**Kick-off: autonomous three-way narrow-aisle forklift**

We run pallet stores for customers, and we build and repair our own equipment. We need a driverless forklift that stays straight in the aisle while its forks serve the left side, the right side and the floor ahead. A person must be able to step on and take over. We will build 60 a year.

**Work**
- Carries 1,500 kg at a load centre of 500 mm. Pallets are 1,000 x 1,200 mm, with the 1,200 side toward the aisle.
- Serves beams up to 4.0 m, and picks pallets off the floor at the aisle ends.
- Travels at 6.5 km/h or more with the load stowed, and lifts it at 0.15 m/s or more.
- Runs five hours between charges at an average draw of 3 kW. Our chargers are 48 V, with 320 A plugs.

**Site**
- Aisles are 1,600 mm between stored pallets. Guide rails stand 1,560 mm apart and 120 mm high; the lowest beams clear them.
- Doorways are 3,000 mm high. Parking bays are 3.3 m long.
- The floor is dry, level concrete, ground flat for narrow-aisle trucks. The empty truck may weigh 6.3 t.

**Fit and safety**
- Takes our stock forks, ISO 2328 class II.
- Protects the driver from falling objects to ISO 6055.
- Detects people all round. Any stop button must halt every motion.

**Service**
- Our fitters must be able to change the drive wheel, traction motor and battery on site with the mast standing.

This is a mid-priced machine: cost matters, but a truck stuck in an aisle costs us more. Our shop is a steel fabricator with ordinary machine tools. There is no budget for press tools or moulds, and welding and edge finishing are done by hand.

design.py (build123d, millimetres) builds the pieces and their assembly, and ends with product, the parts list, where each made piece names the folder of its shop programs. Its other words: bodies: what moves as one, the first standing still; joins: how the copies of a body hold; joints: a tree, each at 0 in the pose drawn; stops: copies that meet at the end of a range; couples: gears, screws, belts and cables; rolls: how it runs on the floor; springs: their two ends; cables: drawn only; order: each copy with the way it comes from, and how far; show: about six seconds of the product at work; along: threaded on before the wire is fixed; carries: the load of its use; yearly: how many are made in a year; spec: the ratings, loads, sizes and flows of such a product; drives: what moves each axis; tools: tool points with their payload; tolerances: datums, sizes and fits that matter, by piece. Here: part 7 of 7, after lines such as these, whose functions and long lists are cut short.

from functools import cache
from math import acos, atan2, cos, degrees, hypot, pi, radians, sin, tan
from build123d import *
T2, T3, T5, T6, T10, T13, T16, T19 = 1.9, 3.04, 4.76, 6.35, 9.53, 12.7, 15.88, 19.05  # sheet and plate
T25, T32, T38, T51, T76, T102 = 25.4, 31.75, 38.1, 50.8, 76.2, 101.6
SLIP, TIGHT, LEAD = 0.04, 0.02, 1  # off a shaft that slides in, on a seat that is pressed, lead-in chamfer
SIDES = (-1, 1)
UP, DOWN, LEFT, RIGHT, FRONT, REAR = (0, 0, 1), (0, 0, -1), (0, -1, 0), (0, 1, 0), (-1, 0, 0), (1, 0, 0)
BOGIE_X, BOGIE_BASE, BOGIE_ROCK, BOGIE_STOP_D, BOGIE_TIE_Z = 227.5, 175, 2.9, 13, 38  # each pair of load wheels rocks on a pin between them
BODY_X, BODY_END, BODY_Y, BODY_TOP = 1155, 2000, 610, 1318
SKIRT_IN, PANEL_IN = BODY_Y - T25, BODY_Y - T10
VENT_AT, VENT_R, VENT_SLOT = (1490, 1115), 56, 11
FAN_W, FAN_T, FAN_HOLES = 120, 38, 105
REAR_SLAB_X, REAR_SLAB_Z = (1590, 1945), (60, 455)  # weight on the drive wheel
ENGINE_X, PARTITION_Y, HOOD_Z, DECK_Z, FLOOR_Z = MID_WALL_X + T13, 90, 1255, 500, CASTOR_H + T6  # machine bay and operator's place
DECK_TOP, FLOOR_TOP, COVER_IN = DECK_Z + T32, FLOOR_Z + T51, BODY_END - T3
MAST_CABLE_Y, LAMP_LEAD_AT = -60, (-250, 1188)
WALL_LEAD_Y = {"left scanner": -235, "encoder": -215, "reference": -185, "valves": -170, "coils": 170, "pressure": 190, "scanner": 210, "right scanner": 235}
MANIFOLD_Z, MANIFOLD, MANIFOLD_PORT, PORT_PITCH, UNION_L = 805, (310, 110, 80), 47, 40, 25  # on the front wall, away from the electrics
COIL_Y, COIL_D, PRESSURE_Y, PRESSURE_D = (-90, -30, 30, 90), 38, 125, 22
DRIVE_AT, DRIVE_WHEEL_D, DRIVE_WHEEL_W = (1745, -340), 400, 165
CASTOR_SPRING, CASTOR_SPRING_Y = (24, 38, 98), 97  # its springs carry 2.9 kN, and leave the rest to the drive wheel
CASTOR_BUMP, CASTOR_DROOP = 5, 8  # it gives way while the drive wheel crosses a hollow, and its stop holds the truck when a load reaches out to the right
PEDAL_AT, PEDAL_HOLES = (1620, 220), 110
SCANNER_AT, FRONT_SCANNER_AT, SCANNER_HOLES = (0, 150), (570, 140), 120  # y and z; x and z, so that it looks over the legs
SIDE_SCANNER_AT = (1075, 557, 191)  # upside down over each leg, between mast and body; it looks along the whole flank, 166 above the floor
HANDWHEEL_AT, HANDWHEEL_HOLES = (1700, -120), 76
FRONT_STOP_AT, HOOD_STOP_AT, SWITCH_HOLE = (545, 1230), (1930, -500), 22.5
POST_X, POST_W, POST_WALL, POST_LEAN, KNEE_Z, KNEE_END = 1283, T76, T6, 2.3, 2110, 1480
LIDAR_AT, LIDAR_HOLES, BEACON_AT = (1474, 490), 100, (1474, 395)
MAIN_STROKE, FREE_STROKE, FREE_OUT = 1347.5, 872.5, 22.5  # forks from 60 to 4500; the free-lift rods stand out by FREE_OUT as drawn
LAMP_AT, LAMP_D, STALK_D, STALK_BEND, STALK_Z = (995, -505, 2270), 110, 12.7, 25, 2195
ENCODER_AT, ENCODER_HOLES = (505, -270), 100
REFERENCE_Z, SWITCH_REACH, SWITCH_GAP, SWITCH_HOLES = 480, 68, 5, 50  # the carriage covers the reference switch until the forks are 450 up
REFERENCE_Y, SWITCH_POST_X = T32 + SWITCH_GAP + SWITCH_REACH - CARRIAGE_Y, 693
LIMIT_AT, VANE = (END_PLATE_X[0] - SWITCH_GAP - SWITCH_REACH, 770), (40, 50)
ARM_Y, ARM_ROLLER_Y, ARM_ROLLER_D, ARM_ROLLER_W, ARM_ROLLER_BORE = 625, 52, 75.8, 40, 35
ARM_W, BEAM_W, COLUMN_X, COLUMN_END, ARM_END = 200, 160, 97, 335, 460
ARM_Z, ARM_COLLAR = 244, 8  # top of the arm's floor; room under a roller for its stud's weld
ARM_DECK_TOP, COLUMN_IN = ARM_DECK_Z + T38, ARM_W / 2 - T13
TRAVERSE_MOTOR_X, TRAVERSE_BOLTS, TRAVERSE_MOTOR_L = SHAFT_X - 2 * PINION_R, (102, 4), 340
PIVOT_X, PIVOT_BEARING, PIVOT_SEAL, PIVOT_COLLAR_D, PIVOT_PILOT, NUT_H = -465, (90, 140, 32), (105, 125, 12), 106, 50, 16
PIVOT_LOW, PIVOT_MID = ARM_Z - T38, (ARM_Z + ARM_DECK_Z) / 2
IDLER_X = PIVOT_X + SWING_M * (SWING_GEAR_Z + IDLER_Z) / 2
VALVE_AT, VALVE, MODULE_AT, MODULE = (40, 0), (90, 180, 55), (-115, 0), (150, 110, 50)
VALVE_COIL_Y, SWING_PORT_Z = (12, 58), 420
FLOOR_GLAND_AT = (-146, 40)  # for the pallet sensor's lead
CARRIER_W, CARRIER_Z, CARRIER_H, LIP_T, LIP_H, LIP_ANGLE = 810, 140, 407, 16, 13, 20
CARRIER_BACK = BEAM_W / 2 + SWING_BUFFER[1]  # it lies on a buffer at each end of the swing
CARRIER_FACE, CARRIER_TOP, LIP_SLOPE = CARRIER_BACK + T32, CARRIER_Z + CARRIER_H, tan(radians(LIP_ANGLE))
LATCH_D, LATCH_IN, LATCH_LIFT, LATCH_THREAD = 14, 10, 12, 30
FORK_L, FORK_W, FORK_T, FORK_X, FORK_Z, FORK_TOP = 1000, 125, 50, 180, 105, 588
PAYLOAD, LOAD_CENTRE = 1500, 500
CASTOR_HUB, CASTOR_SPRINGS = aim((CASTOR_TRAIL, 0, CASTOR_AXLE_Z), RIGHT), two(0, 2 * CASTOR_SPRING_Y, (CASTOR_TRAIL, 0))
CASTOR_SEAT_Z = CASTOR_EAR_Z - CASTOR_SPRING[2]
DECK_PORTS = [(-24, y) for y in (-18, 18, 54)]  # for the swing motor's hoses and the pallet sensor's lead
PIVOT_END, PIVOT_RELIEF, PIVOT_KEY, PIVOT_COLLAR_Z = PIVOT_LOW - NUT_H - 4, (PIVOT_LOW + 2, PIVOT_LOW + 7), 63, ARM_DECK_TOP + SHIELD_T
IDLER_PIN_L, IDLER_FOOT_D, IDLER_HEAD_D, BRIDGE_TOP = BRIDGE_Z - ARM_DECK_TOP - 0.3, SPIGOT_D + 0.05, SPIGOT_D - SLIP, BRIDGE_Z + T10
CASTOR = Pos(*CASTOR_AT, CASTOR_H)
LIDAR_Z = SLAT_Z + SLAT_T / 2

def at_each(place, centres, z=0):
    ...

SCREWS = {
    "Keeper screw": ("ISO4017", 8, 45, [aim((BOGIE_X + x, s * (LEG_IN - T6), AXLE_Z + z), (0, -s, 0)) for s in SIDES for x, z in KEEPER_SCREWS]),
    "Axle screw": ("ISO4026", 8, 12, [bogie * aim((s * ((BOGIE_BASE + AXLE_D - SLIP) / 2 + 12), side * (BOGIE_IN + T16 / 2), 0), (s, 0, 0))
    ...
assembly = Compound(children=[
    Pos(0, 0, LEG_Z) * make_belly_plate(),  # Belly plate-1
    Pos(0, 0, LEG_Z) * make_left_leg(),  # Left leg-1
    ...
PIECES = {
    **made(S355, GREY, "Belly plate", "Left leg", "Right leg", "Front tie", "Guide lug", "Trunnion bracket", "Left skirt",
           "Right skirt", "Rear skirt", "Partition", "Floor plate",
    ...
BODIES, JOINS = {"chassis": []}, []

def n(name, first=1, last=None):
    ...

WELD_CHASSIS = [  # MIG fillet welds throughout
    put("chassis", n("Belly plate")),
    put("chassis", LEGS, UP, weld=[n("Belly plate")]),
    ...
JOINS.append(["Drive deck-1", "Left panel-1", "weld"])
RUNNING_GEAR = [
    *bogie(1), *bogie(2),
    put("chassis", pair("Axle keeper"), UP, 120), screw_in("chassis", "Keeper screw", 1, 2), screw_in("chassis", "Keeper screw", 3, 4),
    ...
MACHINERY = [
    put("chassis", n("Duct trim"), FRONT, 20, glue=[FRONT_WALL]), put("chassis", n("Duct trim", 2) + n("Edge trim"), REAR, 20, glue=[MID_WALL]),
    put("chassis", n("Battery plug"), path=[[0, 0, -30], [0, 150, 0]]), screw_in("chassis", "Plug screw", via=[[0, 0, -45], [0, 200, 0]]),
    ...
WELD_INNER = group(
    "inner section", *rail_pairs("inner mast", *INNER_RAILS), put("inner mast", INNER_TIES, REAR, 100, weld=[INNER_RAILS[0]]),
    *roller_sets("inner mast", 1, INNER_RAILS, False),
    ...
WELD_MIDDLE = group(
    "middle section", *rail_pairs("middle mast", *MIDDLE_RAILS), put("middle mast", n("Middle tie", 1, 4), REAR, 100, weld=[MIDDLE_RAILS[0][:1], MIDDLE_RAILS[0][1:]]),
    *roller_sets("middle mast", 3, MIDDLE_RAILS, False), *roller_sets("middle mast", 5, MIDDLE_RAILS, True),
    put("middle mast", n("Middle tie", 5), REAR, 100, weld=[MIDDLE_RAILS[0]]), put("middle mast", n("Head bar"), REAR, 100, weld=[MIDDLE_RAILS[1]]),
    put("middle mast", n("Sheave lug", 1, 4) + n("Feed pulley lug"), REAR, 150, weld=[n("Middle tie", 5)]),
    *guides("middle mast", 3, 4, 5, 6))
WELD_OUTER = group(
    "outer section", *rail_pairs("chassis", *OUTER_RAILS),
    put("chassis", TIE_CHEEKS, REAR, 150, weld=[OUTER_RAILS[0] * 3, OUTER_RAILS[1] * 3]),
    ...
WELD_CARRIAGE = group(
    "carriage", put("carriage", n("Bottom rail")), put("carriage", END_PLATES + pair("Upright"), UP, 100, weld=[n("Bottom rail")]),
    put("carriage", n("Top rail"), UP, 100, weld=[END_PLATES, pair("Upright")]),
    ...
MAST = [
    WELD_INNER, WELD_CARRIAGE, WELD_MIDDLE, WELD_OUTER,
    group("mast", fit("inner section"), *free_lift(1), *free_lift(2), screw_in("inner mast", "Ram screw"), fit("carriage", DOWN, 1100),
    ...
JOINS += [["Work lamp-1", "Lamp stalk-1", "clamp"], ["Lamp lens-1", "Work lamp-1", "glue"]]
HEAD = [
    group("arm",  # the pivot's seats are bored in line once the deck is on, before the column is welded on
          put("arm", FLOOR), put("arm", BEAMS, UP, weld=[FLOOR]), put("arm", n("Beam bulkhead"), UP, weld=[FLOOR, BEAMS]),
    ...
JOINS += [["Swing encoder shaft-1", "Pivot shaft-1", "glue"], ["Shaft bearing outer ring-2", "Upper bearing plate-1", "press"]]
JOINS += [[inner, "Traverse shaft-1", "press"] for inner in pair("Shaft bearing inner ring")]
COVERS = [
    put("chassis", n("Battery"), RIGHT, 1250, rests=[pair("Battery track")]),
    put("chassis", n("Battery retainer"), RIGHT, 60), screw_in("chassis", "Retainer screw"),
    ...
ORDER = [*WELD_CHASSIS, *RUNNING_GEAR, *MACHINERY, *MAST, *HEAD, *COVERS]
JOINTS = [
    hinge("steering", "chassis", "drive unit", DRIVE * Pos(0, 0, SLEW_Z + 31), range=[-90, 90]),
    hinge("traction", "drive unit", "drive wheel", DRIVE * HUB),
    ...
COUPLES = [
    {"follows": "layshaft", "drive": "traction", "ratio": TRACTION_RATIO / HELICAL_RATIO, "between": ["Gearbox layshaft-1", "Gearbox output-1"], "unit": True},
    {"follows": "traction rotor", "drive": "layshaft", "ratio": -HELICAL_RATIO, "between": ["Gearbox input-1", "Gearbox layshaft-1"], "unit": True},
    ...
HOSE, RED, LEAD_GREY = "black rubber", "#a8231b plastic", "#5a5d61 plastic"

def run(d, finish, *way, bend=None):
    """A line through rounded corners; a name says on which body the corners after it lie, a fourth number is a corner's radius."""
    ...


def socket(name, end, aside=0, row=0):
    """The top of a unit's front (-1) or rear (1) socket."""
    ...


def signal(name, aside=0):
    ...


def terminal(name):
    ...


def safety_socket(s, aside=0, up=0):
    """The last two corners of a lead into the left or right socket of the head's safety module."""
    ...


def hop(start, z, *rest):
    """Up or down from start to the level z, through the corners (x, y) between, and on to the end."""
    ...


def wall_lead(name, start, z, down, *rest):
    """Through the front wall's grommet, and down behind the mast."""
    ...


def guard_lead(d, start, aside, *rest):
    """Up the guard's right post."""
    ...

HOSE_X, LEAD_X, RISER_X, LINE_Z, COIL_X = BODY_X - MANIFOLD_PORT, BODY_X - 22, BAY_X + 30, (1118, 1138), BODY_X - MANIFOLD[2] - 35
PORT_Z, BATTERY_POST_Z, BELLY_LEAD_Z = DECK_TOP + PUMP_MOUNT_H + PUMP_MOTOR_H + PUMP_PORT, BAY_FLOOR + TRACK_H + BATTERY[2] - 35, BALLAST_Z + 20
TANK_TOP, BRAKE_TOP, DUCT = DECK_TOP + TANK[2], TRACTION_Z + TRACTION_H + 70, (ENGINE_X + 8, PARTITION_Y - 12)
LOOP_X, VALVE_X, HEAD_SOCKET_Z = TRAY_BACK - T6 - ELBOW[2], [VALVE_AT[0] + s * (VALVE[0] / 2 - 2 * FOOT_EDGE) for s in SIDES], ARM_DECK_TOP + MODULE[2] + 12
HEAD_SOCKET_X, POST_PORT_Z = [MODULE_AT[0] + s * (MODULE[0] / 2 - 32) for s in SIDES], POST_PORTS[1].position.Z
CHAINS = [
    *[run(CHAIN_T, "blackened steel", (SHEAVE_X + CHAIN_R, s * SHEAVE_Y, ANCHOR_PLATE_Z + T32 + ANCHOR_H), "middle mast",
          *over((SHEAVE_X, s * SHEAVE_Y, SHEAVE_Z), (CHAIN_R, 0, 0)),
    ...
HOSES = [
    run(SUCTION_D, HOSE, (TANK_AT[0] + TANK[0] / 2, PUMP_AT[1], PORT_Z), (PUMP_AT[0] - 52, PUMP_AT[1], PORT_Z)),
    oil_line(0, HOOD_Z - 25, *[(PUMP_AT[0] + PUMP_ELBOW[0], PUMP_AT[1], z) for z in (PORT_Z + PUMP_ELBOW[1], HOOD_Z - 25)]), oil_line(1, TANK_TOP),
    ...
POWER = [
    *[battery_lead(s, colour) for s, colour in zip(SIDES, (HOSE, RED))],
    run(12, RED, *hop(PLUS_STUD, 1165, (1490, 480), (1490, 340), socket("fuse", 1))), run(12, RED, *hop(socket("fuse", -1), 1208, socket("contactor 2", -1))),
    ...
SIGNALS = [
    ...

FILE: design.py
    run(6, LEAD_GREY, *hop(socket("safety", -1, 14), FRONT_STOP_AT[1], (BODY_X + 85, FRONT_STOP_AT[0]), (BODY_X + 45, FRONT_STOP_AT[0], 0))[:-1]),
    wall_lead("coils", signal("pump", 10), 1262, MANIFOLD_Z + 60, *[(COIL_X, *at) for at in (
        (WALL_LEAD_Y["coils"], MANIFOLD_Z + 60), (COIL_Y[3] + 4, MANIFOLD_Z + 60), (COIL_Y[3] + 4, MANIFOLD_Z + COIL_D / 2))]),
    wall_lead("valves", terminal("valves"), 1234, MANIFOLD_Z + 60, *[(COIL_X, *at) for at in (
        (WALL_LEAD_Y["valves"], MANIFOLD_Z + 60), (COIL_Y[0] - 4, MANIFOLD_Z + 60), (COIL_Y[0] - 4, MANIFOLD_Z + COIL_D / 2))]),
    *[wall_lead(name, socket("safety", -1, 6 * s, -1), level, z, *[(*at, z) for at in ((LEAD_X, s * (y - 60)), (x, s * (y - 60)), (x, s * y))])
      for x, y, z in [SIDE_SCANNER_AT] for s, name, level in zip(SIDES, ("left scanner", "right scanner"), (1284, 1220))],
    wall_lead("pressure", socket("safety", -1, -4), 1215, MANIFOLD_Z, *[(COIL_X, y, MANIFOLD_Z) for y in (WALL_LEAD_Y["pressure"], PRESSURE_Y + PRESSURE_D / 2)]),
    wall_lead("scanner", socket("safety", -1, 4), 1228, BELLY_LEAD_Z, (FRONT_SCANNER_AT[0] - 30, WALL_LEAD_Y["scanner"], BELLY_LEAD_Z),
              *[(FRONT_SCANNER_AT[0] - 30, y, FRONT_SCANNER_AT[1] - 20) for y in (110, 50)]),
    wall_lead("encoder", socket("safety", 1, -6), 1268, BELLY_LEAD_Z, *[(x, ENCODER_AT[1], BELLY_LEAD_Z) for x in (LEAD_X, ENCODER_AT[0] + 45)]),
    wall_lead("reference", socket("safety", -1, -14), 1240, BELLY_LEAD_Z, *[(SWITCH_POST_X - 10, *at) for at in (
        (WALL_LEAD_Y["reference"], BELLY_LEAD_Z), (WALL_LEAD_Y["reference"], REFERENCE_Z), (REFERENCE_Y + 20, REFERENCE_Z))]),
    *[run(5, LEAD_GREY, *hop((COIL_X, a + 4, MANIFOLD_Z + COIL_D / 2), MANIFOLD_Z + 45, (COIL_X, b - 4, MANIFOLD_Z + COIL_D / 2))) for a, b in zip(COIL_Y, COIL_Y[1:])],
    run(6, LEAD_GREY, *hop(signal("traction"), 1220, (ENGINE_X + 60, -345), (DRIVE_AT[0] - 12, DRIVE_AT[1], 0))[:-1],
        "drive unit", (DRIVE_AT[0] - 12, DRIVE_AT[1], BRAKE_TOP)),
    run(6, LEAD_GREY, *hop(socket("safety", 1, 6, 1), 1226, (1365, 330), (1365, -170), (ENGINE_X + 60, -180), (DRIVE_AT[0], DRIVE_AT[1] + 20, 0))[:-1],
        "drive unit", (DRIVE_AT[0], DRIVE_AT[1] + 20, BRAKE_TOP)),
    run(6, LEAD_GREY, *hop(terminal("brake"), 1150, (1496, 380), (1496, -320), (DRIVE_AT[0] + 12, DRIVE_AT[1], 0))[:-1],
        "drive unit", (DRIVE_AT[0] + 12, DRIVE_AT[1], BRAKE_TOP)),
    run(5, LEAD_GREY, *hop(socket("steering", 1, -10), 1160, (ENGINE_X + 20, -130), (*HANDWHEEL_AT, HOOD_Z + T3 - 45))),
    run(5, LEAD_GREY, *hop(socket("converter", -1, -10), 1272, (RISER_X, 150), (RISER_X, -470), (VENT_AT[0] - 40, -530, 1168)),
        (VENT_AT[0] - 40, FAN_T - PANEL_IN, 1168)),
    *[run(6, LEAD_GREY, *hop(socket("safety", -1, aside), z, (1340, 380), (1375, 44), (DUCT[0], 44), (DUCT[0], y, 0))[:-1], *rest) for aside, z, y, rest in (
        (0, 1186, DUCT[1] + 4, [(DUCT[0], DUCT[1] + 4, 450), (ENGINE_X + 30, 50, FLOOR_TOP + 70), (ENGINE_X + 30, 50, FLOOR_TOP + 25),
                                (ENGINE_X + 30, PEDAL_AT[1], FLOOR_TOP + 25), (PEDAL_AT[0] - 50, PEDAL_AT[1], FLOOR_TOP + 20)]),
        (10, 1212, DUCT[1] + 8, [(DUCT[0] + 7, DUCT[1] - 4, 1100), (DUCT[0] + 7, DUCT[1] - 4, 477), (REAR_SLAB_X[1] + 8, DUCT[1] - 4, 477),
                                 (REAR_SLAB_X[1] + 8, SCANNER_AT[0], 300), (REAR_SLAB_X[1] + 8, *SCANNER_AT), (BODY_END, *SCANNER_AT)]))],
    guard_lead(6, socket("computer", -1), 3, (*LIDAR_AT, KNEE_Z + 60), (*LIDAR_AT, LIDAR_Z + T10)),
    guard_lead(5, socket("computer", -1, 14), -3, *[(BEACON_AT[0] - x, BEACON_AT[1], LIDAR_Z - 35) for x in (65, 25)]),
    run(5, HOSE, *hop(socket("converter", -1, -5), 1150, (RISER_X - 12, *LAMP_LEAD_AT)), (LEAD_X, *LAMP_LEAD_AT),
        (LEAD_X, -290, LAMP_LEAD_AT[1]), (LAMP_AT[0] + 10, -290, LAMP_LEAD_AT[1]),
        (LAMP_AT[0] + 10, -290, STALK_Z), (LAMP_AT[0] + 10, LAMP_AT[1] + 4, STALK_Z), (LAMP_AT[0] + 10, LAMP_AT[1] + 4, LAMP_AT[2] - 8)),
    *[run(5, HOSE, "arm", *[(x, ARM_Y + s * (COLUMN_IN - 10), LIMIT_AT[1]) for x in (LIMIT_AT[0] - 20, COLUMN_X + 65)], (COLUMN_X + 40, ARM_Y - 35 + 8 * s, 745),
          (15, ARM_Y - 33 + 4 * s, 745), *safety_socket(-1, 4 * s)) for s in SIDES],
    run(5, HOSE, "arm", *[(x, ARM_Y - 5, 685) for x in (TRAVERSE_MOTOR_X - 75, COLUMN_X - 20)], (COLUMN_X - 20, ARM_Y - 5, 770), (25, ARM_Y + 33, 770),
        *safety_socket(1, up=-10)),
    run(5, LEAD_GREY, "arm", *hop((HEAD_SOCKET_X[1], ARM_Y + 14, HEAD_SOCKET_Z), 745, (15, ARM_Y + 33, 0))[:-1], *safety_socket(1)),
    *[run(5, LEAD_GREY, "arm", *hop((HEAD_SOCKET_X[0], ARM_Y + 10 * s, HEAD_SOCKET_Z), 695, (-80, ARM_Y + 45 + 13 * s),
                                    (VALVE_AT[0] - 18, ARM_Y + y, 695))[:-1]) for s, y in zip(SIDES, VALVE_COIL_Y)],
    run(5, LEAD_GREY, "arm", *[(x, ARM_Y + y, BRIDGE_TOP + 8) for x, y in ((PIVOT_X + 30, 0), (PIVOT_X + 60, 0), (IDLER_X, 16), (5, 38))], *safety_socket(1, 5, 10)),
    run(5, HOSE, "arm", *hop((HEAD_SOCKET_X[0] + 5, ARM_Y + 5, HEAD_SOCKET_Z), 688, (-110, ARM_Y + 54), (DECK_PORTS[2][0], ARM_Y + DECK_PORTS[2][1], ARM_Z + 80)),
        *[(FLOOR_GLAND_AT[0], ARM_Y + FLOOR_GLAND_AT[1], z) for z in (ARM_Z + 40, PIVOT_END - 20)], (PIVOT_X + 40, ARM_Y, PIVOT_END - 20), "carrier",
        (PIVOT_X, ARM_Y - 50, CARRIER_Z - 22), (PIVOT_X, ARM_Y - CARRIER_FACE + 30, CARRIER_Z - 22))]
CABLES = [*CHAINS, *HOSES, *POWER, *SIGNALS]


product = {
    "name": "Autonomous three-way narrow-aisle forklift, 1.5 t",
    "yearly": 60,
    "pieces": PIECES,
    "bodies": BODIES,
    "joins": JOINS,
    "joints": JOINTS,
    "couples": COUPLES,
    "stops": [
        {"joint": "main lift", "at": 0, "between": ["Main ram rod-1", "Main ram-1"]},
        {"joint": "main lift", "at": MAIN_STROKE, "between": ["Main ram rod-1", "Main ram-1"]},
        {"joint": "free lift", "at": -FREE_OUT, "between": ["Left free-lift rod-1", "Left free-lift ram-1"]},
        {"joint": "free lift", "at": FREE_STROKE - FREE_OUT, "between": ["Left free-lift rod-1", "Left free-lift ram-1"]},
        {"joint": "traverse", "at": 0, "between": ["Arm roller-4", "Stop pad-2"]}, {"joint": "traverse", "at": 2 * ARM_Y, "between": ["Arm roller-3", "Stop pad-1"]},
        *[{"joint": "swing", "at": at, "between": ["Fork carrier-1", f"Swing buffer-{k}"]} for k, at in ((1, 0), (2, 180))],
        *[{"joint": f"{side} bogie", "at": s * BOGIE_ROCK, "between": [plate, screw]} for s in SIDES
          for side, plate, screw in (("left", "Bogie plate-2", "Keeper screw-1"), ("right", "Bogie plate-3", "Keeper screw-3"))],
        *[{"joint": "castor axle", "at": at, "between": ["Castor axle-1", "Castor fork-1"]} for at in (-CASTOR_DROOP, CASTOR_BUMP)],
        *[{"joint": f"latch {k}", "at": at, "between": n("Fork latch pin", k) + n("Fork latch", k)} for k in (1, 2) for at in (0, LATCH_LIFT)]],
    "springs": [{"copy": f"Castor spring-{k}", "from": ["castor", list(seat.position + (0, 0, CASTOR_SPRING[2]))], "to": ["castor axle", list(seat.position)]}
                for k, seat in enumerate(at_each(CASTOR, CASTOR_SPRINGS, CASTOR_SEAT_Z), 1)],
    "rolls": {"along": FRONT, "wheels": [["traction", "Drive wheel-1"], ["castor wheel", "Castor wheel-1"],
                                         *[[f"load wheel {k}", f"Load wheel-{k}"] for k in range(1, 5)]], "driven_by": "traction"},
    "drives": [
        {"joint": "traction", "by": ["Traction motor-1", "Traction rotor-1"], "rated": 500, "peak": 1200, "speed": 600, "brake": True},  # 7.5 km/h
        {"joint": "steering", "by": ["Steering motor-1", "Steering shaft-1"], "rated": 450, "peak": 900, "speed": 55},
        {"joint": "main lift", "by": ["Main ram-1", "Main ram rod-1"],
         "rated": 78800, "peak": 88000, "speed": 90, "brake": True},  # at 160 bar; the forks rise twice as fast
        {"joint": "free lift", "by": ["Left free-lift ram-1", "Left free-lift rod-1"],
         "rated": 76000, "peak": 85000, "speed": 90, "brake": True},  # at 160 bar; it needs less pressure than the main lift, and so rises first
        {"joint": "traverse", "by": ["Traverse motor-1", "Traverse motor shaft-1"], "rated": 5000, "peak": 10000, "speed": 200, "brake": True},
        {"joint": "swing", "by": ["Swing motor-1", "Swing motor shaft-1"], "rated": 1300, "peak": 1700, "speed": 18, "brake": True}],
    "tools": [{"on": "Fork-1", "at": [PIVOT_X - FORK_X, ARM_Y - CARRIER_FACE - FORK_T - LOAD_CENTRE, FORK_Z], "payload_kg": PAYLOAD}],
    "carries": [{"on": ["Fork-1", "Fork-2"], "newtons": round(9.81 * PAYLOAD)}],
    # 48 V, 420 Ah battery, 400 A peak: two 70 mm2 leads, battery plug, 400 A fuse, two main contactors in series, then
    #   traction controller (350 A): traction motor by three 50 mm2 leads, its encoder by a 6 mm lead;
    #   pump controller (450 A): pump motor by three 50 mm2 leads, its encoder by a 6 mm lead, the minus of each of the manifold's four coils by a 6 mm lead;
    #   branch fuse block, with 60 A for each of
    #   steering controller (60 A): steering motor and its encoder by one 10 mm cable, the handwheel's sensor by a 5 mm lead;
    #   head controller (60 A), by the junction box and the 12 mm mast cable (2 x 6 mm2, 24 V, switched 24 V, CAN, safety CAN): traverse motor, its brake and encoder
    #   by one 10 mm cable; swing valve coils, pallet sensor and the head's safety module by 5 mm leads.
    #   Head safety module: swing encoder, traverse encoder and both proximity switches by 5 mm leads; it reports over the safety CAN, past the computer.
    # Key switch, three contacts: one turns the converter on, one feeds the controllers' key line, which precharges them before the contactors close,
    #   and one tells the safety controller manual from automatic.
    # 24 V, 15 A from the converter (fed ahead of the contactors, with its own fuse): vehicle computer, safety controller, interlock board, work lamp, fan.
    #   Computer: CAN to the controllers, the display and the lever block; Ethernet to the lidar; an output to the beacon and its sounder.
    #   Safety controller: three stop buttons (two contacts each), presence pedal, front, rear and both side scanners, height encoder, height reference
    #   switch, pressure sensor, the traction and steering encoders by leads of their own, the head's safety module and read-back in; two outputs to the interlock
    #   board's relays. Manual needs the pedal down, automatic needs it up.
    #   With the forks 450 to 1000 up it allows 7.5 km/h if they point sideways and the arm is at the end that keeps them within the truck's width, and 4 km/h if they
    #   point forward and the arm is within 150 of the middle. In any other pose it allows 1 km/h, and with the forks run out sideways no travel.
    #   It switches the scanners' fields by speed, direction and steering angle, and drops the relays if a speed is passed.
    #   Interlock board (8 A fuse, 6.5 A at most): both force-guided relays in series feed the contactors' coils (0.6 A each), the plus of the manifold's coils
    #   (two at a time, 1.7 A), the head's brake and valve outputs (1.3 A), and the plus of the traction brake (2.3 A), whose minus the traction controller
    #   switches: it applies the brake at every standstill. The relays' and contactors' break contacts, in series, are read back before each start.
    #   So a stop button cuts every drive, applies the brakes and shuts the holding and lowering valves, whatever a controller puts out.
    # Oil, 26 L/min at 160 bar and 45 L/min unladen: tank, gear pump, manifold, then both main rams, both free-lift rams, and the swing valve block over the mast's pulleys.
    # The cores inside a cable (the mast cable's 24 V and CAN, each lead's return) are not drawn apart
    "cables": CABLES,
    "order": ORDER,
    "tolerances": {
        "Pivot lug": {"datums": [[CARRIER_BACK - 10, 0, 0]], "features": [{"at": [0, 0, T76 / 2], "size": "H7", "ra": 1.6}]},
        "Pivot shaft": {"datums": [[PIVOT_COLLAR_D / 2 - 2, 0, PIVOT_COLLAR_Z]],
                        "features": [{"at": [0, 0, PIVOT_MID], "d": PIVOT_BEARING[0] - SLIP, "size": "h6", "ra": 0.8}]},
        "together": [["Rack", "Bottom rail"], ["Rack", "Top rail"]]},
    "show": [
        {"move": {"traction": -200}, "seconds": 0.8},
        {"move": {"free lift": 500}, "seconds": 0.8},
        {"move": {"traverse": ARM_Y, "swing": 90}, "seconds": 0.8},
        {"move": {"traverse": 2 * ARM_Y, "swing": 180, "free lift": FREE_STROKE - FREE_OUT}, "seconds": 0.8},
        {"move": {"main lift": 900}, "seconds": 0.8},
        {"move": {"traverse": 300}, "seconds": 0.8},
        {"move": {"traverse": 2 * ARM_Y}, "seconds": 0.8},
        {"move": {"main lift": 0, "steering": 45}, "seconds": 0.8}],
    "spec": {"grams": 5640000, "volts": 48, "watts": 3000, "run_hours": 5},
}
